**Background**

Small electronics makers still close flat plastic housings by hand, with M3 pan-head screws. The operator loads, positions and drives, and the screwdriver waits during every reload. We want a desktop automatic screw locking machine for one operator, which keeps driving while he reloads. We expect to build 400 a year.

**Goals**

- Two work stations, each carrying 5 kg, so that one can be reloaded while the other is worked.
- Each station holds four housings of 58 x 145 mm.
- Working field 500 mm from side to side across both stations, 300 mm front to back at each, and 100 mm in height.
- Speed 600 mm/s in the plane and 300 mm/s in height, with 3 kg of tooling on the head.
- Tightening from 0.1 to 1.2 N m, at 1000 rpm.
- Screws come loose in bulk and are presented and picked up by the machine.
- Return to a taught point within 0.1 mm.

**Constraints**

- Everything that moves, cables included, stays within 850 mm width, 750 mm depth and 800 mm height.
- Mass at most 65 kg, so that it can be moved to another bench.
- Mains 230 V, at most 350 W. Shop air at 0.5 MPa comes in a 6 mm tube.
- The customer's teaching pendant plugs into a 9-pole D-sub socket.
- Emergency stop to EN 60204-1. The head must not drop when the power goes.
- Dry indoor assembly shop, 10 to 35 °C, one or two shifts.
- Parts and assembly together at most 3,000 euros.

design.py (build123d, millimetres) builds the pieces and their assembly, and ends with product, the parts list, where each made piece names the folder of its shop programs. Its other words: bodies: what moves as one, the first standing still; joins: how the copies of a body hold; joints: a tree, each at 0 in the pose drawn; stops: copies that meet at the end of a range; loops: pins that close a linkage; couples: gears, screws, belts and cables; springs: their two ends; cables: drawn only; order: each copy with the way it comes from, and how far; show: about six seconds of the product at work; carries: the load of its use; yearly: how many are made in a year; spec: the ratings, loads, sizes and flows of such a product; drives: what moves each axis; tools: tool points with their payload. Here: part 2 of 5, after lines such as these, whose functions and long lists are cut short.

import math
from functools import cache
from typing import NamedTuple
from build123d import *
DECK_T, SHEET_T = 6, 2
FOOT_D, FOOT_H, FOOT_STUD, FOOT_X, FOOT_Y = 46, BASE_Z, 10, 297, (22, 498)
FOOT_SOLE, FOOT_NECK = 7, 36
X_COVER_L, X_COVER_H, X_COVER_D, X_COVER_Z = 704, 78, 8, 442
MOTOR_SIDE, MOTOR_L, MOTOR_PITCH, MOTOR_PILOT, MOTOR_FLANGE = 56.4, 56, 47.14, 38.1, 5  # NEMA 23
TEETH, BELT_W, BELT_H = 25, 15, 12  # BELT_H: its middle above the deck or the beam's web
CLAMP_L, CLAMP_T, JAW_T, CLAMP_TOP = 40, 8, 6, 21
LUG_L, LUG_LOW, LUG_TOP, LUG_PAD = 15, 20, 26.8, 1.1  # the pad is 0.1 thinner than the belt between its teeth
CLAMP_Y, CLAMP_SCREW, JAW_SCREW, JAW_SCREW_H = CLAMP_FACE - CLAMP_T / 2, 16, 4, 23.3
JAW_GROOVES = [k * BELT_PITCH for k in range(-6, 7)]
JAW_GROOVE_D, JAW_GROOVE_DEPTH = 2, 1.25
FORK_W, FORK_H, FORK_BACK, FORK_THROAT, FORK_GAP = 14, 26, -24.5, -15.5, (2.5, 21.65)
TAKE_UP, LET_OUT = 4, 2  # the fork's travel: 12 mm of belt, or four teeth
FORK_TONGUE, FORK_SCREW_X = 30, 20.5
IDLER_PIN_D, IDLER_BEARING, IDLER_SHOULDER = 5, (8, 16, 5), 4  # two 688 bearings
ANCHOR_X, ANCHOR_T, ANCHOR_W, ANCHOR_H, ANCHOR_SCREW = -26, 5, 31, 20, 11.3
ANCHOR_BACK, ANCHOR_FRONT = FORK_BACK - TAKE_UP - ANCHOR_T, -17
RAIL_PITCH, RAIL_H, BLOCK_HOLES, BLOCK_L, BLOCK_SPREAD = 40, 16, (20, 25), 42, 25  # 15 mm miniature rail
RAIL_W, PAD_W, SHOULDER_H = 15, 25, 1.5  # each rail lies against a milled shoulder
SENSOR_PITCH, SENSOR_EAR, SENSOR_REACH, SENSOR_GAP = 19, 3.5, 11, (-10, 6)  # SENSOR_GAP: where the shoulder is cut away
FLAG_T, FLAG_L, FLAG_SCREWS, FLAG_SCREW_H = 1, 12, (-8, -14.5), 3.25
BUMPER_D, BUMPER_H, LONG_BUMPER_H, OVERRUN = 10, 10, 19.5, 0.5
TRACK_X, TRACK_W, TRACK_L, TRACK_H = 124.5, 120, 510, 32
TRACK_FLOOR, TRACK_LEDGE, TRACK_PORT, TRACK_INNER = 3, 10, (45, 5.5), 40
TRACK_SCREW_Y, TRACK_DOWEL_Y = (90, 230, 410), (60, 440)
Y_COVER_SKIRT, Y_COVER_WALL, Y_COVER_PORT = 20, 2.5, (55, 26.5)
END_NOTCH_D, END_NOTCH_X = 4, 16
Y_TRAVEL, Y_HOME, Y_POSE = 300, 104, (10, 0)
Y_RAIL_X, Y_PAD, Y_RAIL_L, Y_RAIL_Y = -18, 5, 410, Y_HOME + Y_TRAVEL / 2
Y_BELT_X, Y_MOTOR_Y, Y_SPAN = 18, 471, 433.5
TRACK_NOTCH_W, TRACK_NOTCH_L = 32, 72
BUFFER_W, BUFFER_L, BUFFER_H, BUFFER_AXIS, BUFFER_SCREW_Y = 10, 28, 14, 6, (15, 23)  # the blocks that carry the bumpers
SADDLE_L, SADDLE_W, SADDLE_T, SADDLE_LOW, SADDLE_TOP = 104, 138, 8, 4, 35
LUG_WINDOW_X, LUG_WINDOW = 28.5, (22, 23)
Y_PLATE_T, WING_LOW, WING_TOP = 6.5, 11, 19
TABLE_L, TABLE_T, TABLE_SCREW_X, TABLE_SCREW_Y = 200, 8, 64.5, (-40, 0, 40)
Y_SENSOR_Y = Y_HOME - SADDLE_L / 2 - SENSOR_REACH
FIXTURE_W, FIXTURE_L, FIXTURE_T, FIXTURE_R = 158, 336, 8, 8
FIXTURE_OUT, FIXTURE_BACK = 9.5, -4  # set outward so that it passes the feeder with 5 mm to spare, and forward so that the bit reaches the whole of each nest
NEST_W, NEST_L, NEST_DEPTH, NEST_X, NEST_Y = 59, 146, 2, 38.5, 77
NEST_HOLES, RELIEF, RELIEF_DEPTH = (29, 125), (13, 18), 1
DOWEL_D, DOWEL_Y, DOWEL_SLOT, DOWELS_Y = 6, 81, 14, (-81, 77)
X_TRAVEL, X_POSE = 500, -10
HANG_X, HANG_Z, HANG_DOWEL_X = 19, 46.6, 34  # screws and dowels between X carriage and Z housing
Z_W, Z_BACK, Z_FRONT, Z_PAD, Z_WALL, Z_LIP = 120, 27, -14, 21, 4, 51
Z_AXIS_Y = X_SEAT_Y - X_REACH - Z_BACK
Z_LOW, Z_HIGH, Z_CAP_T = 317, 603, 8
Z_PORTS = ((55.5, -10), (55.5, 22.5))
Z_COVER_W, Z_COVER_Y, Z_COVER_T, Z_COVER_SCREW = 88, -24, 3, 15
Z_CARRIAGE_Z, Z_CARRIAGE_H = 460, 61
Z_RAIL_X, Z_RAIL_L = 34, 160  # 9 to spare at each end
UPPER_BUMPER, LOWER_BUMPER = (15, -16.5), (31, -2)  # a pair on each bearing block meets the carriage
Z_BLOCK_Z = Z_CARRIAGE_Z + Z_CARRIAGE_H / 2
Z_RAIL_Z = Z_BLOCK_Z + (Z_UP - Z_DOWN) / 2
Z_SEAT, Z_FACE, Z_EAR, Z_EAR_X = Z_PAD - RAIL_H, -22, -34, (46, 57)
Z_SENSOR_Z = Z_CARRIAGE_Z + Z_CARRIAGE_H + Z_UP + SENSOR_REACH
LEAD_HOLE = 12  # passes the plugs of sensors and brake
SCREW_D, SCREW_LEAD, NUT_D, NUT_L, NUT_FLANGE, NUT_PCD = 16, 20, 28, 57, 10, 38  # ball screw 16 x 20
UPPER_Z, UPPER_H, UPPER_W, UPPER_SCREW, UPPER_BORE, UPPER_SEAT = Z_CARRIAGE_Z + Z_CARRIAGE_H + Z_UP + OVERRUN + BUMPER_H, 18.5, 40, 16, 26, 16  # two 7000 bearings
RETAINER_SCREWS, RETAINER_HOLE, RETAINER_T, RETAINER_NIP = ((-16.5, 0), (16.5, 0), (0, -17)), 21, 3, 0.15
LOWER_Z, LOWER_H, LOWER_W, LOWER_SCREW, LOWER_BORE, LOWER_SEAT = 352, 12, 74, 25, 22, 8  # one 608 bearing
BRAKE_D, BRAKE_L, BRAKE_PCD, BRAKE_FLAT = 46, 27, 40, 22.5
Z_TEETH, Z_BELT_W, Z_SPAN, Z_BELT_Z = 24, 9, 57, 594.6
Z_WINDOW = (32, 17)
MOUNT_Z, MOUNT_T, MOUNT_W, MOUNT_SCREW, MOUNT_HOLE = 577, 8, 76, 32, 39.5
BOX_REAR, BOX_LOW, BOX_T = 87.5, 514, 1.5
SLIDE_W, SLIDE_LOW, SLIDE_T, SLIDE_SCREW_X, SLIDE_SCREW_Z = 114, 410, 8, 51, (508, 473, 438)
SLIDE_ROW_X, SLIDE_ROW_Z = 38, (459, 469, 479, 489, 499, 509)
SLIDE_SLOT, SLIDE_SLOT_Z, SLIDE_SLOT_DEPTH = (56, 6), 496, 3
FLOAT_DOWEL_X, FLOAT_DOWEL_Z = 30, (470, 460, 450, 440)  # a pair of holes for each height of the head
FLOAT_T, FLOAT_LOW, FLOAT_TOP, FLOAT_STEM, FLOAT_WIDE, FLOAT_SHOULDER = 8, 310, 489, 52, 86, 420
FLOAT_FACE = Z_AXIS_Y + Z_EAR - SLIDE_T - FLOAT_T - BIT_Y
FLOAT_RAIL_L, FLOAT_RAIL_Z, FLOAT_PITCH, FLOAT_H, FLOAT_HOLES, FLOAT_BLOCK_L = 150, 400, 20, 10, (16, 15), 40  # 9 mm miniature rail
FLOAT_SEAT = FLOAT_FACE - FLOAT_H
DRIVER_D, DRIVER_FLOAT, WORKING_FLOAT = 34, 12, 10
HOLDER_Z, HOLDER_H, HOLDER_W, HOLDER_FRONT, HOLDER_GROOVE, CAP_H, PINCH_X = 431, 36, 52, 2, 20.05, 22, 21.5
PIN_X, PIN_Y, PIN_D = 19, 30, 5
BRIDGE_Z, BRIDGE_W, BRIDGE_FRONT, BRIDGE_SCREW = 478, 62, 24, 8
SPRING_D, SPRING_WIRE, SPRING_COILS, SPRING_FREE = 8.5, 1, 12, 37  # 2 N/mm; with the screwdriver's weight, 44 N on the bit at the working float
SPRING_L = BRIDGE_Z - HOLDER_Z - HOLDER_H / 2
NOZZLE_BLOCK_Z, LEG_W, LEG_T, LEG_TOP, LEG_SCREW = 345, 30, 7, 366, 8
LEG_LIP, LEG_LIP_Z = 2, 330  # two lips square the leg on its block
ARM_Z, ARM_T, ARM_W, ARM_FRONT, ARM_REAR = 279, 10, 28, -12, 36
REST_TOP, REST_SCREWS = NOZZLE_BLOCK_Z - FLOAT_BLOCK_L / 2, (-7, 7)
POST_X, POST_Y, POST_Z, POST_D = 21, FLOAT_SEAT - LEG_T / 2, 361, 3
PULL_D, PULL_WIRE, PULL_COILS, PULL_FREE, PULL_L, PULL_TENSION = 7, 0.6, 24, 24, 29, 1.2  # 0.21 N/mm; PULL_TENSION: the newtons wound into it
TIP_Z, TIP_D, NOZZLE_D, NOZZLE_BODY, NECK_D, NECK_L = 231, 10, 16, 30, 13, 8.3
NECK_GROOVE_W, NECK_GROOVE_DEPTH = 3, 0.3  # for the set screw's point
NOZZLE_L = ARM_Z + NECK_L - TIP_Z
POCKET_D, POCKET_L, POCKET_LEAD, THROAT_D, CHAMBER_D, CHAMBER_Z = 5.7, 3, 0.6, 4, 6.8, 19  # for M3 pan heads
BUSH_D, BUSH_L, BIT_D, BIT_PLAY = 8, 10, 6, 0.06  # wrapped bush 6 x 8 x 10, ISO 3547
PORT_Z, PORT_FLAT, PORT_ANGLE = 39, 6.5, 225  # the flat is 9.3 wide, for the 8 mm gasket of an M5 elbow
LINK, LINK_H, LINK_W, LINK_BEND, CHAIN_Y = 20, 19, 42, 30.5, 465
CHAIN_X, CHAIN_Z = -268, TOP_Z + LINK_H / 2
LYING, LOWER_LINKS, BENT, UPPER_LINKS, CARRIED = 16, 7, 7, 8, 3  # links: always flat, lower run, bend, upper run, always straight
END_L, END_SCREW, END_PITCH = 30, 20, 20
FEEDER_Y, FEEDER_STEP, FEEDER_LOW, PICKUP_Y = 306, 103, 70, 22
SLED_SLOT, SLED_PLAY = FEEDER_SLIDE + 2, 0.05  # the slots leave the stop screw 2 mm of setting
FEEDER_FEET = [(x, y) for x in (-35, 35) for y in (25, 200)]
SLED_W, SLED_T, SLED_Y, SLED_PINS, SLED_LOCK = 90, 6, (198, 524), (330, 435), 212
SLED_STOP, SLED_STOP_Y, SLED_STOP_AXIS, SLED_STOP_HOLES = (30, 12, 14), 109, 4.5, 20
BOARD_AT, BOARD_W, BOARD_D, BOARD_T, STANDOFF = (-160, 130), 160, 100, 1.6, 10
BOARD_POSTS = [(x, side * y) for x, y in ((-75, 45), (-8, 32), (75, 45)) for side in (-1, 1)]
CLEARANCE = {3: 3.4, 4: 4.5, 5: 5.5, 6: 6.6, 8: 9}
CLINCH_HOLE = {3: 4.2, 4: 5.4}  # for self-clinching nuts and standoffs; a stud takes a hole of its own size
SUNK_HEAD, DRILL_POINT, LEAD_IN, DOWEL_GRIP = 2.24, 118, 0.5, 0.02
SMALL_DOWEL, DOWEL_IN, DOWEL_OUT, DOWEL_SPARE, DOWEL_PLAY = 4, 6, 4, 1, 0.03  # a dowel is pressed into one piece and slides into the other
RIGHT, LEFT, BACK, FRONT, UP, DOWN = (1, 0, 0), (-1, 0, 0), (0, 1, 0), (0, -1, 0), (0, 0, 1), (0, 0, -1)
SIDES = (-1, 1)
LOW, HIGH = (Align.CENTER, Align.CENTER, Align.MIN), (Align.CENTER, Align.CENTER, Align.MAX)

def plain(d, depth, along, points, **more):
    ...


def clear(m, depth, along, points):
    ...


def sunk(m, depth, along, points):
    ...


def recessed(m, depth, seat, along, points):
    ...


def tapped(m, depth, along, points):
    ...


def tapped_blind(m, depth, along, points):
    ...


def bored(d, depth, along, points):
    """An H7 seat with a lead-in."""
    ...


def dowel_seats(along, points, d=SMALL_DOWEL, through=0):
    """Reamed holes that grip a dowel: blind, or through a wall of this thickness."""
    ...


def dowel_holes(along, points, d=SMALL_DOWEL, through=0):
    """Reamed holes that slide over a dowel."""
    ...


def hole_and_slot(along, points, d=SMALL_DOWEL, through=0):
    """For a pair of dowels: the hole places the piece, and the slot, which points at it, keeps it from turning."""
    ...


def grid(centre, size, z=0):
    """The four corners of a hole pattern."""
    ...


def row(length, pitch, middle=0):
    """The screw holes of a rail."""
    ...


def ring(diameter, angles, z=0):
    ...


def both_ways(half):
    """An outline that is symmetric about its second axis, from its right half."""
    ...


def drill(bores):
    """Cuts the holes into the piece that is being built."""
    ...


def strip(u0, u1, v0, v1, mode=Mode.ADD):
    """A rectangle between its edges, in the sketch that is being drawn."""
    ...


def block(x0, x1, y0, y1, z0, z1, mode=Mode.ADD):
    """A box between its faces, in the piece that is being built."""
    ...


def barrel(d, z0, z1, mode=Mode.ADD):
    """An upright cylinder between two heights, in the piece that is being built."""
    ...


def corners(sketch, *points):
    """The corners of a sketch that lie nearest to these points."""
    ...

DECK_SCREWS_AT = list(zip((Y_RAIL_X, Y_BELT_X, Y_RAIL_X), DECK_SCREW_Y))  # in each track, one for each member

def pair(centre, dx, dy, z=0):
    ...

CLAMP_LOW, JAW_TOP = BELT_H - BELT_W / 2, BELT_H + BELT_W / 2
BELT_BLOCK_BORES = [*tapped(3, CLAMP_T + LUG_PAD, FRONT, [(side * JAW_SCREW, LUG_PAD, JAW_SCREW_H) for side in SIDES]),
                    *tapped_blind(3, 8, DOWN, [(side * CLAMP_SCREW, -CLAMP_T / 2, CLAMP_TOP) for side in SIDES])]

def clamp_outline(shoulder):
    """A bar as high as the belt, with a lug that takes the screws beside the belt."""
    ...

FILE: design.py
def make_belt_block(bores=BELT_BLOCK_BORES):
    with BuildPart() as backing:
        extrude(Plane.XZ.offset(-LUG_PAD) * clamp_outline(CLAMP_TOP), amount=CLAMP_T + LUG_PAD, dir=FRONT)
        block(-CLAMP_L / 2, CLAMP_L / 2, 0, LUG_PAD, CLAMP_LOW, LUG_LOW, Mode.SUBTRACT)  # the belt's back lies here
        drill(bores)
    return backing.part


JAW_SCREWS = clear(3, JAW_T, FRONT, [(side * JAW_SCREW, JAW_T, JAW_SCREW_H) for side in SIDES])


def make_belt_jaw(bores=JAW_SCREWS, grooves=JAW_GROOVES):
    """Grips six teeth of each end of the belt. Its ends are as wide as the belt, and pass between the flanges of pulley and idler."""
    with BuildPart() as jaw:
        extrude(Plane.XZ * clamp_outline(JAW_TOP), amount=JAW_T, dir=BACK)
        with BuildSketch():
            for x in grooves:
                with Locations((x, JAW_GROOVE_DEPTH - JAW_GROOVE_D)):
                    SlotCenterToCenter(JAW_GROOVE_D, JAW_GROOVE_D, rotation=90)
        if grooves:
            extrude(amount=LUG_TOP, mode=Mode.SUBTRACT)
        drill(bores)
    return jaw.part


FORK_BORES = [*bored(IDLER_PIN_D - DOWEL_GRIP, FORK_H, DOWN, [(0, 0, FORK_H)]), *tapped(4, FORK_THROAT - FORK_BACK, RIGHT, [(FORK_BACK, 0, BELT_H)])]
FORK_SLOT = (FORK_SCREW_X - LET_OUT, FORK_SCREW_X + TAKE_UP)


def make_idler_fork(bores=FORK_BORES):
    """The draw screw pulls it into the anchor; a screw through the slot in its tongue then clamps it to the bed."""
    nose, (low, high) = FORK_W / 2, FORK_GAP
    with BuildPart() as fork:
        with BuildSketch(Plane.XZ) as side:
            Polygon((FORK_BACK, 0), (FORK_TONGUE, 0), (FORK_TONGUE, low), (FORK_THROAT, low), (FORK_THROAT, high), (nose, high), (nose, FORK_H), (FORK_BACK, FORK_H), align=None)
            fillet(corners(side, (FORK_THROAT, low), (FORK_THROAT, high)), 2.7)
            chamfer(corners(side, (nose, high)), 2 * LEAD_IN)
        extrude(amount=FORK_W / 2, both=True)
        with BuildSketch():
            with Locations((sum(FORK_SLOT) / 2, 0)):
                SlotCenterToCenter(TAKE_UP + LET_OUT, CLEARANCE[4])
        extrude(amount=low, mode=Mode.SUBTRACT)
        drill(bores)
    return fork.part


SLEEVE_D, SLEEVE_BORE, SLEEVE_HALF, COLLAR_D, SLEEVE_LEAD = IDLER_BEARING[0] - 0.01, IDLER_PIN_D + DOWEL_PLAY, BELT_H - FORK_GAP[0], 9.5, 0.3
SLEEVE_END = [(SLEEVE_D / 2 - SLEEVE_LEAD, SLEEVE_HALF), (SLEEVE_D / 2, SLEEVE_HALF - SLEEVE_LEAD), (SLEEVE_D / 2, IDLER_SHOULDER), (COLLAR_D / 2, IDLER_SHOULDER)]


def make_idler_sleeve():
    """Captive in the idler, with its collar between the inner rings. The pin slides through it, and is tight in the fork alone."""
    end = [(SLEEVE_BORE / 2, SLEEVE_HALF - SLEEVE_LEAD), (SLEEVE_BORE / 2 + SLEEVE_LEAD, SLEEVE_HALF), *SLEEVE_END]
    with BuildPart() as sleeve:
        with BuildSketch(Plane.XZ):
            Polygon(*end, *[(r, -z) for r, z in reversed(end)], align=None)
        revolve(axis=Axis.Z)
    return sleeve.part


ANCHOR_SCREWS = clear(4, ANCHOR_H, DOWN, [(ANCHOR_X, side * ANCHOR_SCREW, ANCHOR_H) for side in SIDES])
DRAW_SCREW = clear(4, ANCHOR_T, RIGHT, [(ANCHOR_BACK, 0, BELT_H)])
ANCHOR_BORES, ANCHOR_GROOVE = [*ANCHOR_SCREWS, *DRAW_SCREW], FORK_W + 0.1


def make_tension_anchor(bores=ANCHOR_BORES):
    """Its groove guides the fork."""
    with BuildPart() as anchor:
        block(ANCHOR_BACK, ANCHOR_FRONT, -ANCHOR_W / 2, ANCHOR_W / 2, 0, ANCHOR_H)
        block(ANCHOR_BACK + ANCHOR_T, ANCHOR_FRONT, -ANCHOR_GROOVE / 2, ANCHOR_GROOVE / 2, 0, ANCHOR_H, Mode.SUBTRACT)
        drill(bores)
    return anchor.part


FLAG_BORES = clear(3, FLAG_T, RIGHT, [(-FLAG_T, y, FLAG_SCREW_H) for y in FLAG_SCREWS])
FLAG_FOOT, FLAG_Z, FLAG_DROP, FLAG_NECK = 18.5, (0.2, 6.3), -5.5, 4


def make_home_flag():
    """Screwed to a carriage's end face; its blade passes through the home sensor."""
    with BuildPart() as flag:
        with BuildSketch(Plane.XY.offset(FLAG_Z[0])) as plan:
            Polygon((0, -FLAG_FOOT), (0, FLAG_T / 2), (-FLAG_L, FLAG_T / 2), (-FLAG_L, -FLAG_T / 2), (-FLAG_T, -FLAG_T / 2), (-FLAG_T, -FLAG_FOOT), align=None)
            fillet(corners(plan, (0, FLAG_T / 2)), 2 * FLAG_T)
            fillet(corners(plan, (-FLAG_T, -FLAG_T / 2)), FLAG_T)
        extrude(amount=FLAG_Z[1] - FLAG_Z[0])
        block(-FLAG_L, -FLAG_NECK, -FLAG_T / 2, FLAG_T / 2, FLAG_DROP, FLAG_Z[0])
        drill(FLAG_BORES)
    return flag.part


# ================================================================ Y units
def track_section(stock=0):
    """A tray with hollow ledges and a raised seat with a shoulder for the rail. stock: left on both for milling."""
    with BuildSketch() as section:
        strip(-TRACK_W / 2, TRACK_W / 2, 0, TRACK_LEDGE)
        fillet(section.vertices().group_by(Axis.Y)[-1], 1)
        strip(-TRACK_INNER, TRACK_INNER, TRACK_FLOOR, TRACK_LEDGE, Mode.SUBTRACT)
        strip(Y_RAIL_X - PAD_W / 2, Y_RAIL_X + PAD_W / 2, 0, Y_PAD + stock)
        strip(Y_RAIL_X - PAD_W / 2, Y_RAIL_X - RAIL_W / 2 + stock, 0, Y_PAD + SHOULDER_H)
        for side in SIDES:
            strip(side * (TRACK_PORT[0] + 5), side * (TRACK_W / 2 - 2.5), 2.5, TRACK_LEDGE - 2.5, Mode.SUBTRACT)
    return section.sketch


Y_STOPS = [Y_RAIL_Y + side * ((Y_TRAVEL + SADDLE_L) / 2 + OVERRUN + BUMPER_H) for side in SIDES]  # the faces of the bumper blocks
DECK_SCREWS = [b for (x, y), top in zip(DECK_SCREWS_AT, (Y_PAD, TRACK_FLOOR, Y_PAD)) for b in clear(5, top, DOWN, [(x, y, top)])]
TRACK_BORES = [*tapped(3, Y_PAD, DOWN, [(Y_RAIL_X, y, Y_PAD) for y in row(Y_RAIL_L, RAIL_PITCH, Y_RAIL_Y)]),
               *tapped(3, Y_PAD, DOWN, [(Y_RAIL_X + side * SENSOR_PITCH / 2, Y_SENSOR_Y, Y_PAD) for side in SIDES]),
               *plain(LEAD_HOLE, Y_PAD, DOWN, [(Y_RAIL_X, Y_SENSOR_Y, Y_PAD)]), *DECK_SCREWS,
               *tapped(4, TRACK_LEDGE, DOWN, [(-TRACK_PORT[0], face + side * y, TRACK_LEDGE) for side, face in zip(SIDES, Y_STOPS) for y in BUFFER_SCREW_Y]),
               *hole_and_slot(DOWN, [(TRACK_PORT[0], y, TRACK_LEDGE) for y in TRACK_DOWEL_Y], through=TRACK_LEDGE),
               *tapped(5, TRACK_LEDGE, DOWN, [(side * TRACK_PORT[0], y, TRACK_LEDGE) for side in SIDES for y in TRACK_SCREW_Y]),
               *[b for y, way in ((0, BACK), (TRACK_L, FRONT)) for b in tapped_blind(4, 12, way, [(side * TRACK_PORT[0], y, TRACK_PORT[1]) for side in SIDES])]]


def track_notches():
    """Room for the tensioner at the front and for the motor's pulley at the rear."""
    with BuildSketch() as notches:
        with Locations((Y_BELT_X, 0), (Y_BELT_X, TRACK_L)):
            RectangleRounded(TRACK_NOTCH_W, 2 * TRACK_NOTCH_L, 6)
    return notches.sketch


def make_y_track(bores=TRACK_BORES):
    with BuildPart() as track:
        extrude(Plane.XZ * track_section(), amount=TRACK_L, dir=BACK)
        extrude(track_notches(), amount=TRACK_FLOOR, dir=UP, mode=Mode.SUBTRACT)
        block(Y_RAIL_X - PAD_W / 2, Y_RAIL_X, *[Y_SENSOR_Y + y for y in SENSOR_GAP], Y_PAD, Y_PAD + SHOULDER_H, Mode.SUBTRACT)
        drill(bores)
    return track.part


BUFFER_SCREWS = clear(4, BUFFER_H, DOWN, [(0, y, BUFFER_H) for y in BUFFER_SCREW_Y])
BUFFER_THREAD = tapped_blind(4, 7, BACK, [(0, 0, BUFFER_AXIS)])
BUFFER_BORES = [*BUFFER_SCREWS, *BUFFER_THREAD]


def make_bumper_block(bores=BUFFER_BORES):
    """Holds a bumper end on to the carriage."""
    with BuildPart() as buffer:
        block(-BUFFER_W / 2, BUFFER_W / 2, 0, BUFFER_L, 0, BUFFER_H)
        drill(bores)
    return buffer.part


def y_cover_section():
    with BuildSketch() as section:
        strip(-TRACK_W / 2, TRACK_W / 2, Y_COVER_SKIRT, TRACK_H)
        fillet(section.vertices().group_by(Axis.Y)[-1], 1.5)
        Polygon(*both_ways([(57.5, Y_COVER_SKIRT), (57.5, 22), (50.5, 22), (50.5, TRACK_H - Y_COVER_WALL)]), align=None, mode=Mode.SUBTRACT)
    return section.sketch


Y_COVER_BORES = [b for y, way in ((0, BACK), (TRACK_L, FRONT)) for b in tapped_blind(4, 12, way, [(side * Y_COVER_PORT[0], y, Y_COVER_PORT[1]) for side in SIDES])]


def make_y_cover():
    with BuildPart() as cover:
        extrude(Plane.XZ * y_cover_section(), amount=TRACK_L, dir=BACK)
        drill(Y_COVER_BORES)
    return cover.part


END_PLATE_BORES = clear(4, SHEET_T, BACK, [(side * x, -SHEET_T, z) for x, z in (TRACK_PORT, Y_COVER_PORT) for side in SIDES])


def make_y_end_plate(bores=END_PLATE_BORES):
    with BuildPart() as plate:
        with BuildSketch(Plane.XZ) as face:
            strip(-TRACK_W / 2, TRACK_W / 2, 0.3, TRACK_H)
            fillet(face.vertices(), 1.5)
            with GridLocations(2 * END_NOTCH_X, 0, 2, 1):
                Circle(END_NOTCH_D / 2, mode=Mode.SUBTRACT)
        extrude(amount=SHEET_T)
        drill(bores)
    return plate.part


Y_SEAT = Y_PAD + RAIL_H
Y_BLOCK_SCREWS = sunk(3, Y_PLATE_T, DOWN, [p for side in SIDES for p in grid((Y_RAIL_X, side * BLOCK_SPREAD), BLOCK_HOLES[::-1], Y_SEAT + Y_PLATE_T)])
Y_CLAMP_SCREWS = sunk(3, Y_PLATE_T, DOWN, [(Y_BELT_X - CLAMP_Y, side * CLAMP_SCREW, Y_SEAT + Y_PLATE_T) for side in SIDES])
Y_CARRIAGE_BORES = [*Y_BLOCK_SCREWS, *Y_CLAMP_SCREWS,
                    *tapped_blind(3, 10, DOWN, [(side * TABLE_SCREW_X, y, SADDLE_TOP) for side in SIDES for y in TABLE_SCREW_Y]),
                    *tapped_blind(3, 7, BACK, [(Y_RAIL_X - y, -SADDLE_L / 2, Y_SEAT + FLAG_SCREW_H) for y in FLAG_SCREWS])]


def y_carriage_section(stock=0):
    """Its wings pass under the cover's skirts and rise outside them as the saddle. stock: left on the seats for milling."""
    outer, inner, leg = SADDLE_W / 2, SADDLE_W / 2 - SADDLE_T, TRACK_INNER + SADDLE_T
    half = [(TRACK_INNER, Y_SEAT - stock), (TRACK_INNER, WING_LOW), (inner, WING_LOW), (inner, SADDLE_LOW), (outer, SADDLE_LOW), (outer, SADDLE_TOP + stock),
            (inner, SADDLE_TOP + stock), (inner, WING_TOP), (leg, WING_TOP), (leg, Y_SEAT + Y_PLATE_T)]
    with BuildSketch() as section:
        Polygon(*both_ways(half), align=None)
    return section.sketch


def lug_window():
    """Room for the belt clamp's lug."""
    with BuildSketch() as window:
        with Locations((LUG_WINDOW_X, 0)):
            RectangleRounded(*LUG_WINDOW, 3.2)
    return window.sketch


def make_y_carriage(bores=Y_CARRIAGE_BORES):
    with BuildPart() as carriage:
        extrude(Plane.XZ * y_carriage_section(), amount=SADDLE_L / 2, both=True)
        extrude(Plane.XY.offset(Y_SEAT) * lug_window(), amount=Y_PLATE_T, dir=UP, mode=Mode.SUBTRACT)
        drill(bores)
    return carriage.part


TABLE_SCREWS = sunk(3, TABLE_T, DOWN, [(side * TABLE_SCREW_X, y, TABLE_T) for side in SIDES for y in TABLE_SCREW_Y])
TABLE_BORES = [*TABLE_SCREWS,  # two sets of holes, so that one plate serves either table
               *tapped(5, TABLE_T, DOWN, [p for side in SIDES for p in grid((side * FIXTURE_OUT, FIXTURE_BACK), (2 * NEST_X, 2 * NEST_HOLES[0]), TABLE_T)]),
               *bored(DOWEL_D - DOWEL_GRIP, TABLE_T, DOWN, [(side * FIXTURE_OUT - NEST_X, FIXTURE_BACK + y, TABLE_T) for side in SIDES for y in DOWELS_Y])]


def make_table_plate(bores=TABLE_BORES):
    with BuildPart() as plate:
        with BuildSketch():
            RectangleRounded(SADDLE_W, TABLE_L, 2)
        extrude(amount=TABLE_T)
        drill(bores)
    return plate.part


RELIEF_Z = FIXTURE_T - NEST_DEPTH - RELIEF_DEPTH
FIXTURE_SCREWS = sunk(5, RELIEF_Z, DOWN, grid((0, 0), (2 * NEST_X, 2 * NEST_HOLES[0]), RELIEF_Z))
FIXTURE_BORES = [*FIXTURE_SCREWS, *plain(6.5, RELIEF_Z, DOWN, grid((0, 0), (2 * NEST_X, 2 * NEST_HOLES[1]), RELIEF_Z)),
                 *plain(DOWEL_D + 0.1, FIXTURE_T - NEST_DEPTH, DOWN, [(-NEST_X, -DOWEL_Y, FIXTURE_T - NEST_DEPTH)])]


def make_fixture(bores=FIXTURE_BORES):
    """Four shallow nests for the work, each with two reliefs; a hole and a slot take the table's dowels."""
    with BuildPart() as fixture:
        with BuildSketch():
            RectangleRounded(FIXTURE_W, FIXTURE_L, FIXTURE_R)
            with Locations((-NEST_X, DOWEL_Y)):
                SlotOverall(DOWEL_SLOT + 2, DOWEL_D + 0.2, rotation=90, mode=Mode.SUBTRACT)
        extrude(amount=FIXTURE_T)
        with BuildSketch(Plane.XY.offset(FIXTURE_T)):
            with GridLocations(2 * NEST_X, 2 * NEST_Y, 2, 2):
                RectangleRounded(NEST_W, NEST_L, 3)
        extrude(amount=-NEST_DEPTH, mode=Mode.SUBTRACT)
        with BuildSketch(Plane.XY.offset(RELIEF_Z)):
            for y in NEST_HOLES:
                with GridLocations(2 * NEST_X, 2 * y, 2, 2):
                    RectangleRounded(*RELIEF, 3)
        extrude(amount=RELIEF_DEPTH, mode=Mode.SUBTRACT)
        drill(bores)
    return fixture.part


SLED_SCREWS = sunk(4, SLED_T, UP, [(x, FEEDER_Y + y - SLED_Y[0], 0) for x, y in FEEDER_FEET])


def sled_slots(pins, play):
    with BuildSketch() as slots:
        with Locations(*[(0, y - SLED_Y[0] + SLED_SLOT / 2) for y in pins]):
            SlotCenterToCenter(SLED_SLOT, DOWEL_D + play, rotation=90)
    return slots.sketch


def make_feeder_plate(bores=SLED_SCREWS, guides=SLED_PINS):
    """Its two milled slots slide on dowels, as far as the stop screw; the thumb screw locks it."""
    with BuildPart() as plate:
        with BuildSketch() as plan:
            strip(-SLED_W / 2, SLED_W / 2, 0, SLED_Y[1] - SLED_Y[0])
            fillet(plan.vertices(), 6)
            add(sled_slots([SLED_LOCK], 0.3), mode=Mode.SUBTRACT)
            if guides:
                add(sled_slots(guides, SLED_PLAY), mode=Mode.SUBTRACT)
        extrude(amount=SLED_T)
        drill(bores)
    return plate.part


SLED_STOP_SCREWS = clear(4, SLED_STOP[2], DOWN, pair((0, 0), SLED_STOP_HOLES, 0, SLED_STOP[2]))
SLED_STOP_BORES = [*SLED_STOP_SCREWS, *tapped(4, SLED_STOP[1], BACK, [(0, -SLED_STOP[1] / 2, SLED_STOP_AXIS)]), *tapped(4, SLED_STOP[2], DOWN, [(0, 0, SLED_STOP[2])])]


def make_feeder_stop(bores=SLED_STOP_BORES):
    """Its screw is set once, with the pickup under the bit, and locked from above by a brass-tipped set screw."""
    with BuildPart() as stop:
        Box(*SLED_STOP, align=LOW)
        drill(bores)
    return stop.part


# ================================================================ Z axis; most pieces have their origin on the ball screw's axis
def z_housing_section(stock=0):
    """A channel with a lip along each wall. stock: left on the rails' seats and shoulders for milling."""
    with BuildSketch() as section:
        strip(-Z_W / 2, Z_W / 2, Z_FRONT, Z_BACK)
        fillet(section.vertices(), 1.5)
        wall, seat, shoulder, step = Z_W / 2 - Z_WALL, Z_PAD - stock, Z_RAIL_X + RAIL_W / 2 - stock, Z_PAD - SHOULDER_H
        room = [(Z_LIP, Z_FRONT), (Z_LIP, -6), (wall, -6), (wall, 18), (Z_LIP, 18), (Z_LIP, step), (shoulder, step), (shoulder, seat), (12, seat), (12, Z_PAD + 3)]
        Polygon(*both_ways(room), align=None, mode=Mode.SUBTRACT)
        with Locations(*[(side * Z_W / 2, -2) for side in SIDES]):
            Rectangle(2, 1.5, mode=Mode.SUBTRACT)  # the line along each wall
    return section.sketch


Z_L, Z_BED = Z_HIGH - Z_LOW, Z_BACK - Z_PAD
Z_GAP_X = Z_RAIL_X + 8.5  # centre of the round cut that takes the shoulder from under the sensor
HANG_SCREWS = sunk(5, Z_BED, BACK, [(i * HANG_X, Z_PAD, X_COVER_Z + j * HANG_Z - Z_LOW) for i in SIDES for j in SIDES])
MOUNT_SCREWS = sunk(4, Z_BED, BACK, [(side * MOUNT_SCREW, Z_PAD, MOUNT_Z + MOUNT_T / 2 - Z_LOW) for side in SIDES])
# The bearing blocks float on their screws; each is tightened with the nut run up to it.
BEARING_BLOCK_SCREWS = recessed(4, Z_BED, 2.5, FRONT, [(side * x, Z_BACK, z - Z_LOW) for x, z in ((UPPER_SCREW, UPPER_Z + UPPER_H / 2), (LOWER_SCREW, LOWER_Z + LOWER_H / 2)) for side in SIDES])
Z_LEADS = plain(LEAD_HOLE, Z_BED, FRONT, [(side * Z_RAIL_X, Z_BACK, Z_SENSOR_Z - Z_LOW) for side in SIDES])  # for brake and sensor
Z_HOUSING_BORES = [*HANG_SCREWS, *MOUNT_SCREWS, *BEARING_BLOCK_SCREWS, *Z_LEADS,
                   *dowel_holes(BACK, [(side * HANG_DOWEL_X, Z_PAD, X_COVER_Z - HANG_Z - Z_LOW) for side in SIDES], through=Z_BED),
                   *tapped(3, Z_BED, BACK, [(side * Z_RAIL_X, Z_PAD, z - Z_LOW) for side in SIDES for z in row(Z_RAIL_L, RAIL_PITCH, Z_RAIL_Z)]),
                   *tapped(3, Z_BED, BACK, [(Z_RAIL_X + side * SENSOR_PITCH / 2, Z_PAD, Z_SENSOR_Z - Z_LOW) for side in SIDES]),
                   *[b for z, way in ((0, UP), (Z_L, DOWN)) for b in tapped_blind(3, 10, way, [(side * x, y, z) for x, y in Z_PORTS for side in SIDES])]]


def z_window():
    """The belt from the motor passes through the back."""
    with BuildSketch() as window:
        with Locations((0, Z_L)):
            RectangleRounded(Z_WINDOW[0], 2 * Z_WINDOW[1], 6)
    return window.sketch


def make_z_housing(bores=Z_HOUSING_BORES):
    with BuildPart() as housing:
        extrude(z_housing_section(), amount=Z_L, dir=UP)
        extrude(Plane.XZ.offset(-Z_PAD) * z_window(), amount=Z_BED, dir=BACK, mode=Mode.SUBTRACT)
        with BuildSketch(Plane.XZ.offset(-Z_PAD)):
            with Locations(((Z_RAIL_X + Z_GAP_X) / 2, Z_SENSOR_Z - Z_LOW)):
                SlotCenterToCenter(Z_GAP_X - Z_RAIL_X, SENSOR_GAP[1] - SENSOR_GAP[0])
        extrude(amount=SHOULDER_H, mode=Mode.SUBTRACT)
        drill(bores)
    return housing.part


def cap_screws(z, way):
    return clear(3, Z_CAP_T, way, [(side * x, y, z) for x, y in Z_PORTS for side in SIDES])


CHAIN_END_X = CHAIN_X + LINK * (LYING + LOWER_LINKS - UPPER_LINKS - CARRIED) - X_POSE  # the last pin, from the head's middle
TIE_AT, SPARE_TIE = (39, 41), tapped(3, Z_CAP_T, DOWN, [(31, 79, Z_CAP_T)])  # threads for the cable clip, and for a second one
CAP_FRONT = tapped_blind(3, 7, BACK, [(side * Z_COVER_SCREW, Z_COVER_Y, Z_CAP_T / 2) for side in SIDES])
LOWER_CAP_BORES = [*cap_screws(0, UP), *CAP_FRONT]
CHAIN_END_HOLES = tapped(3, Z_CAP_T, DOWN, [(CHAIN_END_X - END_SCREW, CHAIN_Y - Z_AXIS_Y + y, Z_CAP_T) for y in (2, 2 + END_PITCH / 2)])
UPPER_CAP_BORES = [*cap_screws(Z_CAP_T, DOWN), *CAP_FRONT, *CHAIN_END_HOLES, *SPARE_TIE, *tapped(3, Z_CAP_T, DOWN, [(*TIE_AT, Z_CAP_T)])]


def cap_plan(rear):
    """A tongue in front carries the cover."""
    with BuildSketch() as plan:
        Polygon(*both_ways([(Z_LIP - 1, Z_COVER_Y), (Z_LIP - 1, Z_FRONT), (Z_W / 2, Z_FRONT), (Z_W / 2, rear)]), align=None)
        fillet(plan.vertices().group_by(Axis.Y)[0], 6)
        fillet(corners(plan, *[(side * (Z_LIP - 1), Z_FRONT) for side in SIDES]), 3.5)
        fillet(corners(plan, *[(side * Z_W / 2, y) for side in SIDES for y in (Z_FRONT, rear)]), 1.5)
    return plan.sketch


def make_lower_cap(bores=LOWER_CAP_BORES):
    with BuildPart() as cap:
        extrude(cap_plan(Z_BACK), amount=Z_CAP_T, dir=UP)
        drill(bores)
    return cap.part


def make_upper_cap(bores=UPPER_CAP_BORES):
    """Closes housing and motor box."""
    tab = (CHAIN_END_X - END_L, CHAIN_END_X - 11, CHAIN_Y - Z_AXIS_Y + LINK_W / 2)
    with BuildPart() as cap:
        with BuildSketch() as plan:
            add(cap_plan(BOX_REAR))
            strip(tab[0], tab[1], BOX_REAR, tab[2])  # the drag chain hangs from this tab
            fillet(corners(plan, *[(x, y) for x in tab[:2] for y in (BOX_REAR, tab[2])]), 3.5)
        extrude(amount=Z_CAP_T)
        drill(bores)
    return cap.part


Z_COVER_BORES = clear(3, Z_COVER_T, BACK, [(side * Z_COVER_SCREW, -Z_COVER_T, z) for side in SIDES for z in (-Z_CAP_T / 2, Z_L + Z_CAP_T / 2)])


def make_z_cover(bores=Z_COVER_BORES):
    with BuildPart() as cover:
        with BuildSketch(Plane.XZ) as face:
            strip(-Z_COVER_W / 2, Z_COVER_W / 2, -Z_CAP_T, Z_L + Z_CAP_T)
            fillet(face.vertices(), 1)
        extrude(amount=Z_COVER_T)
        drill(bores)
    return cover.part


NUT_HOLES, NUT_BORE, Z_BOSS = ring(NUT_PCD, (45, 135, 225, 315)), NUT_D + 0.05, 17.5
Z_BLOCK_SCREWS = recessed(3, Z_SEAT - Z_EAR, 17.5, BACK, [(x, Z_EAR, z) for side in SIDES for x, z, _ in grid((side * Z_RAIL_X, Z_CARRIAGE_H / 2), BLOCK_HOLES[::-1])])
SLIDE_DOWELS = dowel_seats(BACK, [(side * SLIDE_SCREW_X, Z_EAR, Z_CARRIAGE_H / 2) for side in SIDES])
Z_CARRIAGE_BORES = [*bored(NUT_BORE, Z_CARRIAGE_H, UP, [(0, 0, 0)]), *Z_BLOCK_SCREWS, *SLIDE_DOWELS, *tapped_blind(5, 12, UP, NUT_HOLES),
                    *tapped_blind(4, 10, BACK, [(side * SLIDE_SCREW_X, Z_EAR, z - Z_CARRIAGE_Z) for side in SIDES for z in SLIDE_SCREW_Z[:2]]),
                    *tapped_blind(3, 7, DOWN, [(Z_RAIL_X + y, Z_SEAT - FLAG_SCREW_H, Z_CARRIAGE_H) for y in FLAG_SCREWS])]


def z_carriage_section(stock=0):
    """Its ears come forward on both sides of the cover. stock: left on the seats and in the nut's bore for machining."""
    ear, seat = Z_EAR - stock, Z_SEAT + stock
    half = [(Z_EAR_X[0], Z_FACE), (Z_EAR_X[0], ear), (Z_EAR_X[1], ear), (Z_EAR_X[1], Z_FRONT - 1), (Z_LIP - 1, Z_FRONT - 1), (Z_LIP - 1, seat), (Z_BOSS, seat), (Z_BOSS, Z_PAD - 1.5)]
    with BuildSketch() as section:
        Polygon(*both_ways(half), align=None)
        if stock:
            Circle(NUT_BORE / 2 - stock, mode=Mode.SUBTRACT)
    return section.sketch


def make_z_carriage(bores=Z_CARRIAGE_BORES):
    with BuildPart() as carriage:
        extrude(z_carriage_section(), amount=Z_CARRIAGE_H, dir=UP)
        drill(bores)
    return carriage.part


UPPER_TOP = UPPER_H - RETAINER_NIP  # the two 7000 bearings stand proud, so that the retainer clamps their outer rings
UPPER_BUMPERS = tapped_blind(4, 7, UP, [(side * UPPER_BUMPER[0], UPPER_BUMPER[1], 0) for side in SIDES])
UPPER_BLOCK_BORES = [*plain(RETAINER_HOLE, UPPER_TOP, DOWN, [(0, 0, UPPER_TOP)]), *bored(UPPER_BORE, UPPER_SEAT - RETAINER_NIP, DOWN, [(0, 0, UPPER_TOP)]),
                     *tapped_blind(3, 8, DOWN, [(x, y, UPPER_TOP) for x, y in RETAINER_SCREWS]), *UPPER_BUMPERS,
                     *tapped_blind(4, 8, FRONT, [(side * UPPER_SCREW, Z_PAD, UPPER_H / 2) for side in SIDES])]


def make_upper_bearing_block(bores=UPPER_BLOCK_BORES):
    with BuildPart() as housing:
        block(-UPPER_W / 2, UPPER_W / 2, Z_FACE, Z_PAD, 0, UPPER_TOP)
        drill(bores)
    return housing.part


RETAINER_BORES = clear(3, RETAINER_T, DOWN, [(x, y, RETAINER_T) for x, y in RETAINER_SCREWS])

def make_bearing_retainer(bores=RETAINER_BORES):
    with BuildPart() as retainer:
        with BuildSketch():
            with Locations((0, -1.5)):
                RectangleRounded(UPPER_W + 2, UPPER_W, 5)
            Circle(RETAINER_HOLE / 2, mode=Mode.SUBTRACT)
        extrude(amount=RETAINER_T)
        drill(bores)
    return retainer.part


BRAKE_HOLES = ring(BRAKE_PCD, (30, 150, 270))
LOWER_BUMPERS = tapped(4, LOWER_H, DOWN, [(side * LOWER_BUMPER[0], LOWER_BUMPER[1], LOWER_H) for side in SIDES])
LOWER_BLOCK_BORES = [*plain(17, LOWER_H, DOWN, [(0, 0, LOWER_H)]), *bored(LOWER_BORE, LOWER_SEAT, DOWN, [(0, 0, LOWER_H)]),  # the 608 bearing's outer ring is free to slide
                     *tapped(3, LOWER_H, DOWN, [(x, y, LOWER_H) for x, y, _ in BRAKE_HOLES]), *LOWER_BUMPERS,
                     *tapped_blind(4, 8, FRONT, [(side * LOWER_SCREW, Z_PAD, LOWER_H / 2) for side in SIDES])]


def make_lower_bearing_block(bores=LOWER_BLOCK_BORES):
    with BuildPart() as housing:
        block(-LOWER_W / 2, LOWER_W / 2, Z_COVER_Y + 0.5, Z_PAD, 0, LOWER_H)
        drill(bores)
    return housing.part


MOUNT_REAR = BOX_REAR - BOX_T
MOUNT_BORES = [*plain(MOUNT_HOLE, MOUNT_T, UP, [(0, Z_SPAN, 0)], sink=MOUNT_HOLE + 2 * LEAD_IN), *tapped(4, MOUNT_T, DOWN, grid((0, Z_SPAN), (MOTOR_PITCH, MOTOR_PITCH), MOUNT_T)),
               *[b for y, way in ((Z_BACK, BACK), (MOUNT_REAR, FRONT)) for b in tapped_blind(4, 12, way, [(side * MOUNT_SCREW, y, MOUNT_T / 2) for side in SIDES])]]


def make_motor_plate(bores=MOUNT_BORES):
    """The hole clears the motor's pilot: the motor shifts 0.5 either way on its screws, to tension the belt."""
    with BuildPart() as plate:
        block(-MOUNT_W / 2, MOUNT_W / 2, Z_BACK, MOUNT_REAR, 0, MOUNT_T)
        drill(bores)
    return plate.part


BOX_H, BOX_BEND, BOX_HOLE = Z_HIGH - BOX_LOW - 0.3, 1.5, 20
BOX_FRONT, BOX_FLOOR_W = Z_BACK + 0.3, Z_W - 2 * (BOX_T + BOX_BEND) - 3
BOX_SCREWS = clear(4, BOX_T, FRONT, [(side * MOUNT_SCREW, BOX_REAR, MOUNT_Z + MOUNT_T / 2 - BOX_LOW) for side in SIDES])
BOX_LOOM = plain(BOX_HOLE, BOX_T, RIGHT, [(-Z_W / 2, Z_SPAN, 17)])  # opposite the motor's socket


def make_motor_box():
    """One sheet: the back, with two walls and the bottom folded forward."""
    fold = BOX_T + BOX_BEND
    with BuildPart() as box:
        with BuildSketch(Plane.XY.offset(fold)) as plan:
            strip(-Z_W / 2, Z_W / 2, BOX_FRONT, BOX_REAR)
            strip(BOX_T - Z_W / 2, Z_W / 2 - BOX_T, BOX_FRONT, MOUNT_REAR, Mode.SUBTRACT)
            fillet(plan.vertices().group_by(Axis.Y)[-1], fold)
            fillet(corners(plan, *[(side * (Z_W / 2 - BOX_T), MOUNT_REAR) for side in SIDES]), BOX_BEND)
        extrude(amount=BOX_H - fold)
        with BuildSketch(Plane.YZ) as bottom:
            Polygon((BOX_FRONT, 0), (BOX_REAR, 0), (BOX_REAR, 2 * fold), (MOUNT_REAR, 2 * fold), (MOUNT_REAR, BOX_T), (BOX_FRONT, BOX_T), align=None)
            fillet(corners(bottom, (BOX_REAR, 0)), fold)
            fillet(corners(bottom, (MOUNT_REAR, BOX_T)), BOX_BEND)
        extrude(amount=BOX_FLOOR_W / 2, both=True)
        drill([*BOX_SCREWS, *BOX_LOOM])
    return box.part


SLIDE_H = Z_CARRIAGE_Z + Z_CARRIAGE_H - SLIDE_LOW
SLIDE_HOLES = recessed(4, SLIDE_T, 4, BACK, [(side * SLIDE_SCREW_X, -SLIDE_T, z - SLIDE_LOW) for z in SLIDE_SCREW_Z for side in SIDES])
FLOAT_DOWELS = dowel_seats(BACK, [(side * FLOAT_DOWEL_X, -SLIDE_T, FLOAT_DOWEL_Z[0] - SLIDE_LOW) for side in SIDES], through=SLIDE_T)
SLIDE_BORES = [*SLIDE_HOLES, *FLOAT_DOWELS, *dowel_holes(FRONT, [(side * SLIDE_SCREW_X, 0, Z_BLOCK_Z - SLIDE_LOW) for side in SIDES]),
               *tapped(4, SLIDE_T, BACK, [(side * SLIDE_ROW_X, -SLIDE_T, z - SLIDE_LOW) for side in SIDES for z in SLIDE_ROW_Z])]


def make_slide_plate(bores=SLIDE_BORES):
    """Two rows of threads let the head be set higher in steps of 10."""
    with BuildPart() as plate:
        with BuildSketch(Plane.XZ) as face:
            strip(-SLIDE_W / 2, SLIDE_W / 2, 0, SLIDE_H)
            fillet(face.vertices(), 2)
        extrude(amount=SLIDE_T)
        with BuildSketch(Plane.XZ.offset(SLIDE_T)):
            with Locations((0, SLIDE_SLOT_Z - SLIDE_LOW)):
                SlotOverall(*SLIDE_SLOT)
        extrude(amount=-SLIDE_SLOT_DEPTH, mode=Mode.SUBTRACT)
        drill(bores)
    return plate.part


# ================================================================ floating head; each piece has its origin on the bit's axis
BRIDGE_H, REST_H = FLOAT_TOP - BRIDGE_Z, REST_TOP - FLOAT_LOW
FLOAT_SCREWS = clear(4, FLOAT_T, BACK, [(side * SLIDE_ROW_X, FLOAT_FACE, z - FLOAT_LOW) for side in SIDES for z in SLIDE_ROW_Z[0:3:2]])
FLOAT_BORES = [*FLOAT_SCREWS, *tapped(3, FLOAT_T, BACK, [*[(0, FLOAT_FACE, z - FLOAT_LOW) for z in row(FLOAT_RAIL_L, FLOAT_PITCH, FLOAT_RAIL_Z)],
                                                          *[(side * BRIDGE_SCREW, FLOAT_FACE, BRIDGE_Z + BRIDGE_H / 2 - FLOAT_LOW) for side in SIDES],
                                                          *[(x, FLOAT_FACE, REST_H / 2) for x in REST_SCREWS]]),
               *dowel_holes(FRONT, [(side * FLOAT_DOWEL_X, FLOAT_FACE + FLOAT_T, z - FLOAT_LOW) for side in SIDES for z in FLOAT_DOWEL_Z])]


def make_float_plate(bores=FLOAT_BORES):
    shoulder, top = FLOAT_SHOULDER - FLOAT_LOW, FLOAT_TOP - FLOAT_LOW
    with BuildPart() as plate:
        with BuildSketch(Plane.XZ.offset(-FLOAT_FACE)) as face:
            Polygon(*both_ways([(FLOAT_STEM / 2, 0), (FLOAT_STEM / 2, shoulder + 10), (FLOAT_WIDE / 2, shoulder + 10), (FLOAT_WIDE / 2, top)]), align=None)
            fillet(face.vertices().group_by(Axis.Y)[1], 6)
            fillet([*face.vertices().group_by(Axis.Y)[0], *face.vertices().group_by(Axis.Y)[-1]], 2)
        extrude(amount=-FLOAT_T)
        drill(bores)
    return plate.part


HOLDER_SCREWS = recessed(3, FLOAT_SEAT - 12, 9.5, BACK, [(x, 12, z) for x, z, _ in grid((0, 0), FLOAT_HOLES[::-1])])
HOLDER_BORES = [*HOLDER_SCREWS, *tapped_blind(4, 13, BACK, [(side * PINCH_X, HOLDER_FRONT, 0) for side in SIDES]),
                *tapped_blind(4, 10, DOWN, [(side * PIN_X, PIN_Y, HOLDER_H / 2) for side in SIDES])]


def make_driver_holder(bores=HOLDER_BORES):
    """The rear half of the clamp; its groove fits the upper float block, and squares it to the rail."""
    with BuildPart() as holder:
        with BuildSketch():
            strip(-HOLDER_W / 2, HOLDER_W / 2, HOLDER_FRONT, FLOAT_FACE - 1.5)
            strip(-HOLDER_GROOVE / 2, HOLDER_GROOVE / 2, FLOAT_SEAT, FLOAT_FACE, Mode.SUBTRACT)
            Circle(DRIVER_D / 2, mode=Mode.SUBTRACT)
        extrude(amount=HOLDER_H / 2, both=True)
        drill(bores)
    return holder.part


PINCH_SCREWS = recessed(4, 21, 15, BACK, [(side * PINCH_X, -22, 0) for side in SIDES])


def make_clamp_cap(bores=PINCH_SCREWS):
    with BuildPart() as cap:
        with BuildSketch():
            Polygon(*both_ways([(10, -24), (19, -16), (HOLDER_W / 2 + 1, -6), (HOLDER_W / 2 + 1, -1)]), align=None)
            Circle(DRIVER_D / 2, mode=Mode.SUBTRACT)
        extrude(amount=CAP_H / 2, both=True)
        drill(bores)
    return cap.part


BRIDGE_SCREWS = clear(3, FLOAT_FACE - BRIDGE_FRONT, BACK, [(side * BRIDGE_SCREW, BRIDGE_FRONT, BRIDGE_H / 2) for side in SIDES])
BRIDGE_BORES = [*BRIDGE_SCREWS, *plain(PIN_D + 0.6, BRIDGE_H, DOWN, [(PIN_X, PIN_Y, BRIDGE_H)])]


def make_spring_bridge(bores=BRIDGE_BORES):
    with BuildPart() as bridge:
        block(-BRIDGE_W / 2, BRIDGE_W / 2, BRIDGE_FRONT, FLOAT_FACE, 0, BRIDGE_H)
        drill(bores)
    return bridge.part


REST_SCREW_HOLES = sunk(3, FLOAT_H - 1, BACK, [(x, FLOAT_SEAT + 1, REST_H / 2) for x in REST_SCREWS])
REST_BORES = [*REST_SCREW_HOLES, *tapped_blind(3, 8, DOWN, [(POST_X, POST_Y, REST_H)])]


def make_float_rest(bores=REST_BORES):
    """The nozzle's block rests on it; its nose holds the pull spring."""
    with BuildPart() as rest:
        with BuildSketch() as plan:
            strip(-13, POST_X + 5, FLOAT_SEAT + 1, FLOAT_FACE)
            strip(POST_X - 5, POST_X + 5, POST_Y - 3, FLOAT_FACE)
            with Locations((POST_X, POST_Y - 3)):
                Circle(5)
            fillet(corners(plan, (POST_X - 5, FLOAT_SEAT + 1)), 3.5)
        extrude(amount=REST_H)
        drill(bores)
    return rest.part


LEG_LOW = ARM_Z + ARM_T
LEG_SCREWS = recessed(3, LEG_T, 3.5, BACK, [(x, FLOAT_SEAT - LEG_T, z) for x, z, _ in grid((0, NOZZLE_BLOCK_Z - LEG_LOW), FLOAT_HOLES[::-1])])
LEG_BORES = [*LEG_SCREWS, *tapped_blind(3, 8, UP, [(side * LEG_SCREW, POST_Y, 0) for side in SIDES]), *tapped_blind(3, 7, LEFT, [(LEG_W / 2, POST_Y, POST_Z - LEG_LOW)])]


def make_nozzle_leg(bores=LEG_BORES):
    with BuildPart() as leg:
        with BuildSketch(Plane.XZ.offset(-FLOAT_SEAT)) as face:
            strip(-LEG_W / 2, LEG_W / 2, 0, LEG_TOP - LEG_LOW)
            fillet(face.vertices().group_by(Axis.Y)[-1], 2)
        extrude(amount=LEG_T)
        extrude(face.sketch, amount=LEG_LIP, dir=BACK)
        block(-LEG_W / 2, LEG_W / 2, FLOAT_SEAT, FLOAT_FACE, 0, LEG_LIP_Z - LEG_LOW, Mode.SUBTRACT)
        block(-HOLDER_GROOVE / 2, HOLDER_GROOVE / 2, FLOAT_SEAT, FLOAT_FACE, 0, LEG_TOP - LEG_LOW, Mode.SUBTRACT)
        drill(bores)
    return leg.part


ARM_SCREWS = plain(4, ARM_T, UP, [(side * LEG_SCREW, POST_Y, 0) for side in SIDES])
ARM_PLUG = tapped_blind(3, 7, LEFT, [(ARM_W / 2, 9, ARM_T / 2)])
ARM_BORES = [*bored(NECK_D, NECK_L + 0.2, UP, [(0, 0, 0)]), *plain(BIT_D + 1, ARM_T, UP, [(0, 0, 0)]), *ARM_SCREWS,  # the lip over the seat keeps the guide bush in
             *tapped(3, ARM_W / 2 - 5, LEFT, [(ARM_W / 2, 0, ARM_T / 2)]), *ARM_PLUG]


def make_nozzle_arm(bores=ARM_BORES):
    """It floats 0.5 each way on its screws, which are tightened last, when the bit has centred the nozzle."""
    with BuildPart() as arm:
        with BuildSketch() as plan:
            strip(-ARM_W / 2, ARM_W / 2, ARM_FRONT, ARM_REAR)
            fillet(plan.vertices().group_by(Axis.Y)[0], 4)
        extrude(amount=ARM_T)
        drill(bores)
    return arm.part


NECK_FIT, NECK_Z, BUSH_Z = NECK_D - 0.03, NOZZLE_L - NECK_L, NOZZLE_L - BUSH_L
NECK_GROOVE_D, NECK_GROOVE_Z = NECK_FIT - 2 * NECK_GROOVE_DEPTH, NECK_Z + (ARM_T - NECK_GROOVE_W) / 2
PORT = tapped(5, PORT_FLAT - 2, LEFT, [(PORT_FLAT, 0, PORT_Z)])
CHAMBER_CONE = (CHAMBER_D - THROAT_D) / 2 / math.tan(math.radians(DRILL_POINT / 2))
NOZZLE_OUTSIDE = [(TIP_D / 2 - 0.5, 0), (TIP_D / 2, 0.5), (TIP_D / 2, NOZZLE_BODY - (NOZZLE_D - TIP_D) / 2), (NOZZLE_D / 2, NOZZLE_BODY), (NOZZLE_D / 2, NECK_Z), (NECK_FIT / 2, NECK_Z),
                  (NECK_FIT / 2, NOZZLE_L - 0.5), (NECK_FIT / 2 - 0.5, NOZZLE_L)]
BUSH_SEAT = [(BUSH_D / 2 + 0.35, NOZZLE_L), (BUSH_D / 2, NOZZLE_L - 1), (BUSH_D / 2, BUSH_Z)]  # H7, with a lead-in of 20 degrees


def make_nozzle():
    """Vacuum enters at the side and holds the screw's head in the pocket at the tip. The long, narrow gap between bit and bush shuts the chamber."""
    inside = [*BUSH_SEAT, (CHAMBER_D / 2, BUSH_Z), (CHAMBER_D / 2, CHAMBER_Z), (THROAT_D / 2, CHAMBER_Z - CHAMBER_CONE),
              (THROAT_D / 2, POCKET_L), (POCKET_D / 2, POCKET_L), (POCKET_D / 2, POCKET_LEAD), (POCKET_D / 2 + POCKET_LEAD, 0)]
    with BuildPart() as nozzle:
        with BuildSketch(Plane.XZ):
            Polygon(*NOZZLE_OUTSIDE, *inside, align=None)
            strip(NECK_GROOVE_D / 2, NECK_D, NECK_GROOVE_Z, NECK_GROOVE_Z + NECK_GROOVE_W, Mode.SUBTRACT)
        revolve(axis=Axis.Z)
        for side in SIDES:
            block(side * PORT_FLAT, side * NOZZLE_D, -NOZZLE_D, NOZZLE_D, 0, NOZZLE_L, Mode.SUBTRACT)
        drill(PORT)
    return nozzle.part


def coil(outer, wire, length):
    with BuildPart() as spring:
        Cylinder(outer / 2, length, align=LOW)
        Hole(outer / 2 - wire)
    return spring.part


def make_float_spring():
    return coil(SPRING_D, SPRING_WIRE, SPRING_L)


def make_pull_spring():
    return coil(PULL_D, PULL_WIRE, PULL_L)


BOARD_BORES = plain(3.2, BOARD_T, DOWN, [(x, y, BOARD_T) for x, y in BOARD_POSTS])


def make_control_board():
    with BuildPart() as board:
        Box(BOARD_W, BOARD_D, BOARD_T, align=LOW)
        drill(BOARD_BORES)
    return board.part


# ================================================================ standard parts
KEY = {3: 2.5, 4: 3, 5: 4, 6: 5, 8: 6}
SMALL_KEY = {3: 2, 4: 2.5, 5: 3}


def socket(across, top, depth):
    """A hexagon socket, in the screw that is being built."""
    with BuildSketch() as hexagon:
        RegularPolygon(across / 2, 6, major_radius=False)
    extrude(Pos(0, 0, top) * hexagon.sketch, amount=depth, dir=DOWN, mode=Mode.SUBTRACT)


def shank(m, length):
    tip = min(0.12 * m, 0.6)
    return [(m / 2, tip - length), (m / 2 - tip, -length), (0, -length)]


@cache
def make_cap_screw(m, length):  # ISO 4762
    r = {3: 5.5, 4: 7, 5: 8.5, 6: 10, 8: 13}[m] / 2
    with BuildPart() as screw:
        with BuildSketch(Plane.XZ):
            Polygon((0, m), (0.9 * r, m), (r, 0.9 * m), (r, 0), (m / 2, 0), *shank(m, length), align=None)
        revolve(axis=Axis.Z)
        socket(KEY[m], m, 0.55 * m)
    return screw.part


@cache
def make_button_screw(m, length):  # ISO 7380
    r, high = 0.95 * m, 0.55 * m
    with BuildPart() as screw:
        with BuildSketch(Plane.XZ):
            with BuildLine():
                Polyline((r, 0.15 * high), (r, 0), (m / 2, 0), *shank(m, length), (0, high), (0.42 * r, high))
                ThreePointArc((0.42 * r, high), (0.76 * r, 0.66 * high), (r, 0.15 * high))
            make_face()
        revolve(axis=Axis.Z)
        socket(SMALL_KEY[m], high, 0.35 * m)
    return screw.part


@cache
def make_sunk_screw(m, length):  # ISO 10642
    r = SUNK_HEAD * m / 2
    with BuildPart() as screw:
        with BuildSketch(Plane.XZ):
            Polygon((0, 0), (r, 0), (m / 2, m / 2 - r), *shank(m, length), align=None)
        revolve(axis=Axis.Z)
        socket(SMALL_KEY[m], 0, 0.4 * m)
    return screw.part


@cache
def make_set_screw(m, length):  # ISO 4026
    with BuildPart() as screw:
        with BuildSketch(Plane.XZ):
            Polygon((0, 0), (m / 2, 0), *shank(m, length), align=None)
        revolve(axis=Axis.Z)
        socket(m / 2, 0, 0.5 * m)
    return screw.part


@cache
def make_dowel(d, length):  # ISO 2338
    with BuildPart() as pin:
        Cylinder(d / 2, length, align=LOW)
        chamfer(pin.edges().filter_by(GeomType.CIRCLE), 0.1 * d)
    return pin.part


@cache
def make_ring(bore, outside, width):
    """A bearing's ring, a bush, or a self-clinching standoff."""
    with BuildPart() as part:
        Cylinder(outside / 2, width, align=LOW)
        Hole(bore / 2)
    return part.part


def hexagon(across, z0, z1):
    """A hexagonal length, in the piece that is being built."""
    with BuildSketch() as outline:
        RegularPolygon(across / 2, 6, major_radius=False)
    extrude(Pos(0, 0, z0) * outline.sketch, amount=z1 - z0, dir=UP)


def make_jack_screw():
    with BuildPart() as post:
        hexagon(4.7, 0, 5)
        barrel(3, -5, 0)
        barrel(3, 1, 5, Mode.SUBTRACT)
    return post.part


@cache
def make_nut(m, across, high, collar=0):  # ISO 4032; with a collar for the nylon ring, ISO 10511
    with BuildPart() as nut:
        hexagon(across, 0, high)
        if collar:
            barrel(0.9 * across, high, high + collar)
        Hole(m / 2)
    return nut.part


@cache
def make_clinch_nut(m):
    with BuildPart() as nut:
        barrel({3: 6.3, 4: 7.9}[m], 0, m / 2)
        barrel(CLINCH_HOLE[m], -0.9, 0)
        Hole(m / 2)
    return nut.part


def make_earth_stud():  # self-clinching, M4 x 10
    with BuildPart() as stud:
        barrel(4, 0, 10)
        chamfer(stud.edges().sort_by(Axis.Z)[-1], 0.45)
    return stud.part


def make_slot_nut():  # 30-series, slot 8, M8; its shoulders lie on z = 0
    with BuildPart() as nut:
        with BuildSketch(Plane.YZ):
            Polygon(*both_ways([(3.9, 1.2), (3.9, 0), (6.75, 0), (6.75, -3), (4.2, -5.8)]), align=None)
        extrude(amount=10, both=True)
        Hole(4)
    return nut.part


def make_foot():
    with BuildPart() as foot:
        with BuildSketch(Plane.XZ) as half:
            Polygon((0, -FOOT_H), (FOOT_D / 2, -FOOT_H), (FOOT_D / 2, FOOT_SOLE - FOOT_H), (FOOT_NECK / 2, -FOOT_SOLE), (FOOT_NECK / 2, 0), (0, 0), align=None)
            fillet(half.vertices().group_by(Axis.X)[-1], 2)
        revolve(axis=Axis.Z)
        add(make_foot_stud(), mode=Mode.SUBTRACT)
    return foot.part


@cache
def make_foot_stud():
    with BuildPart() as stud:
        barrel(30, -2, 0)
        barrel(8, 0, FOOT_STUD)
    return stud.part


@cache
def make_bumper(length):
    with BuildPart() as bumper:
        barrel(BUMPER_D, 0, length)
        fillet(bumper.edges().filter_by(GeomType.CIRCLE).sort_by(Axis.Z)[-1], 1)
        barrel(4, -5, 0)
    return bumper.part


def make_thumb_screw():
    with BuildPart() as screw:
        barrel(20, 7.5, 11.5)
        with Locations((0, 0, 9.5)):
            with PolarLocations(10.2, 24):
                Cylinder(0.7, 4, mode=Mode.SUBTRACT)
        barrel(10, 0, 7.5)
        barrel(5, -12, 0)
    return screw.part


PIN_L = FLOAT_TOP - HOLDER_Z - HOLDER_H / 2


def make_guide_pin():  # shoulder screw
    with BuildPart() as pin:
        barrel(9, 0, 4)
        barrel(PIN_D, -PIN_L, 0)
        barrel(4, -PIN_L - 8, -PIN_L)
        socket(3, 4, 2.5)
    return pin.part


def make_spring_post():
    with BuildPart() as post:
        barrel(POST_D, -5, 8)
        with Locations(Location((0, 0, POST_X - LEG_W / 2), (90, 0, 0))):
            Cylinder(0.6, POST_D, mode=Mode.SUBTRACT)  # the spring's hook goes through here
    return post.part


# ================================================================ sockets and plugs
XH4, PH3, PH2, TOOL6 = (12.4, 5.8, 7), (7.9, 4.5, 6), (5.9, 4.5, 6), (12.6, 7.4, 9)  # width, depth and height of JST XH and PH and of Micro-Fit sockets
SHROUD, SOCKET_FLOOR, PLUG_GRIP = 0.6, 1.5, 3


def shroud(w, d, h):
    """A socket with a keyway in one wall and a window for the plug's catch in the other, in the piece that is being built."""
    block(-w / 2, w / 2, -d / 2, d / 2, 0, h)
    block(SHROUD - w / 2, w / 2 - SHROUD, SHROUD - d / 2, d / 2 - SHROUD, SOCKET_FLOOR, h, Mode.SUBTRACT)
    block(-1, 1, 0, d, SOCKET_FLOOR, h, Mode.SUBTRACT)
    block(-1, 1, -d, 0, SOCKET_FLOOR, h - 2, Mode.SUBTRACT)


@cache
def make_socket(size):
    with BuildPart() as header:
        shroud(*size)
    return header.part
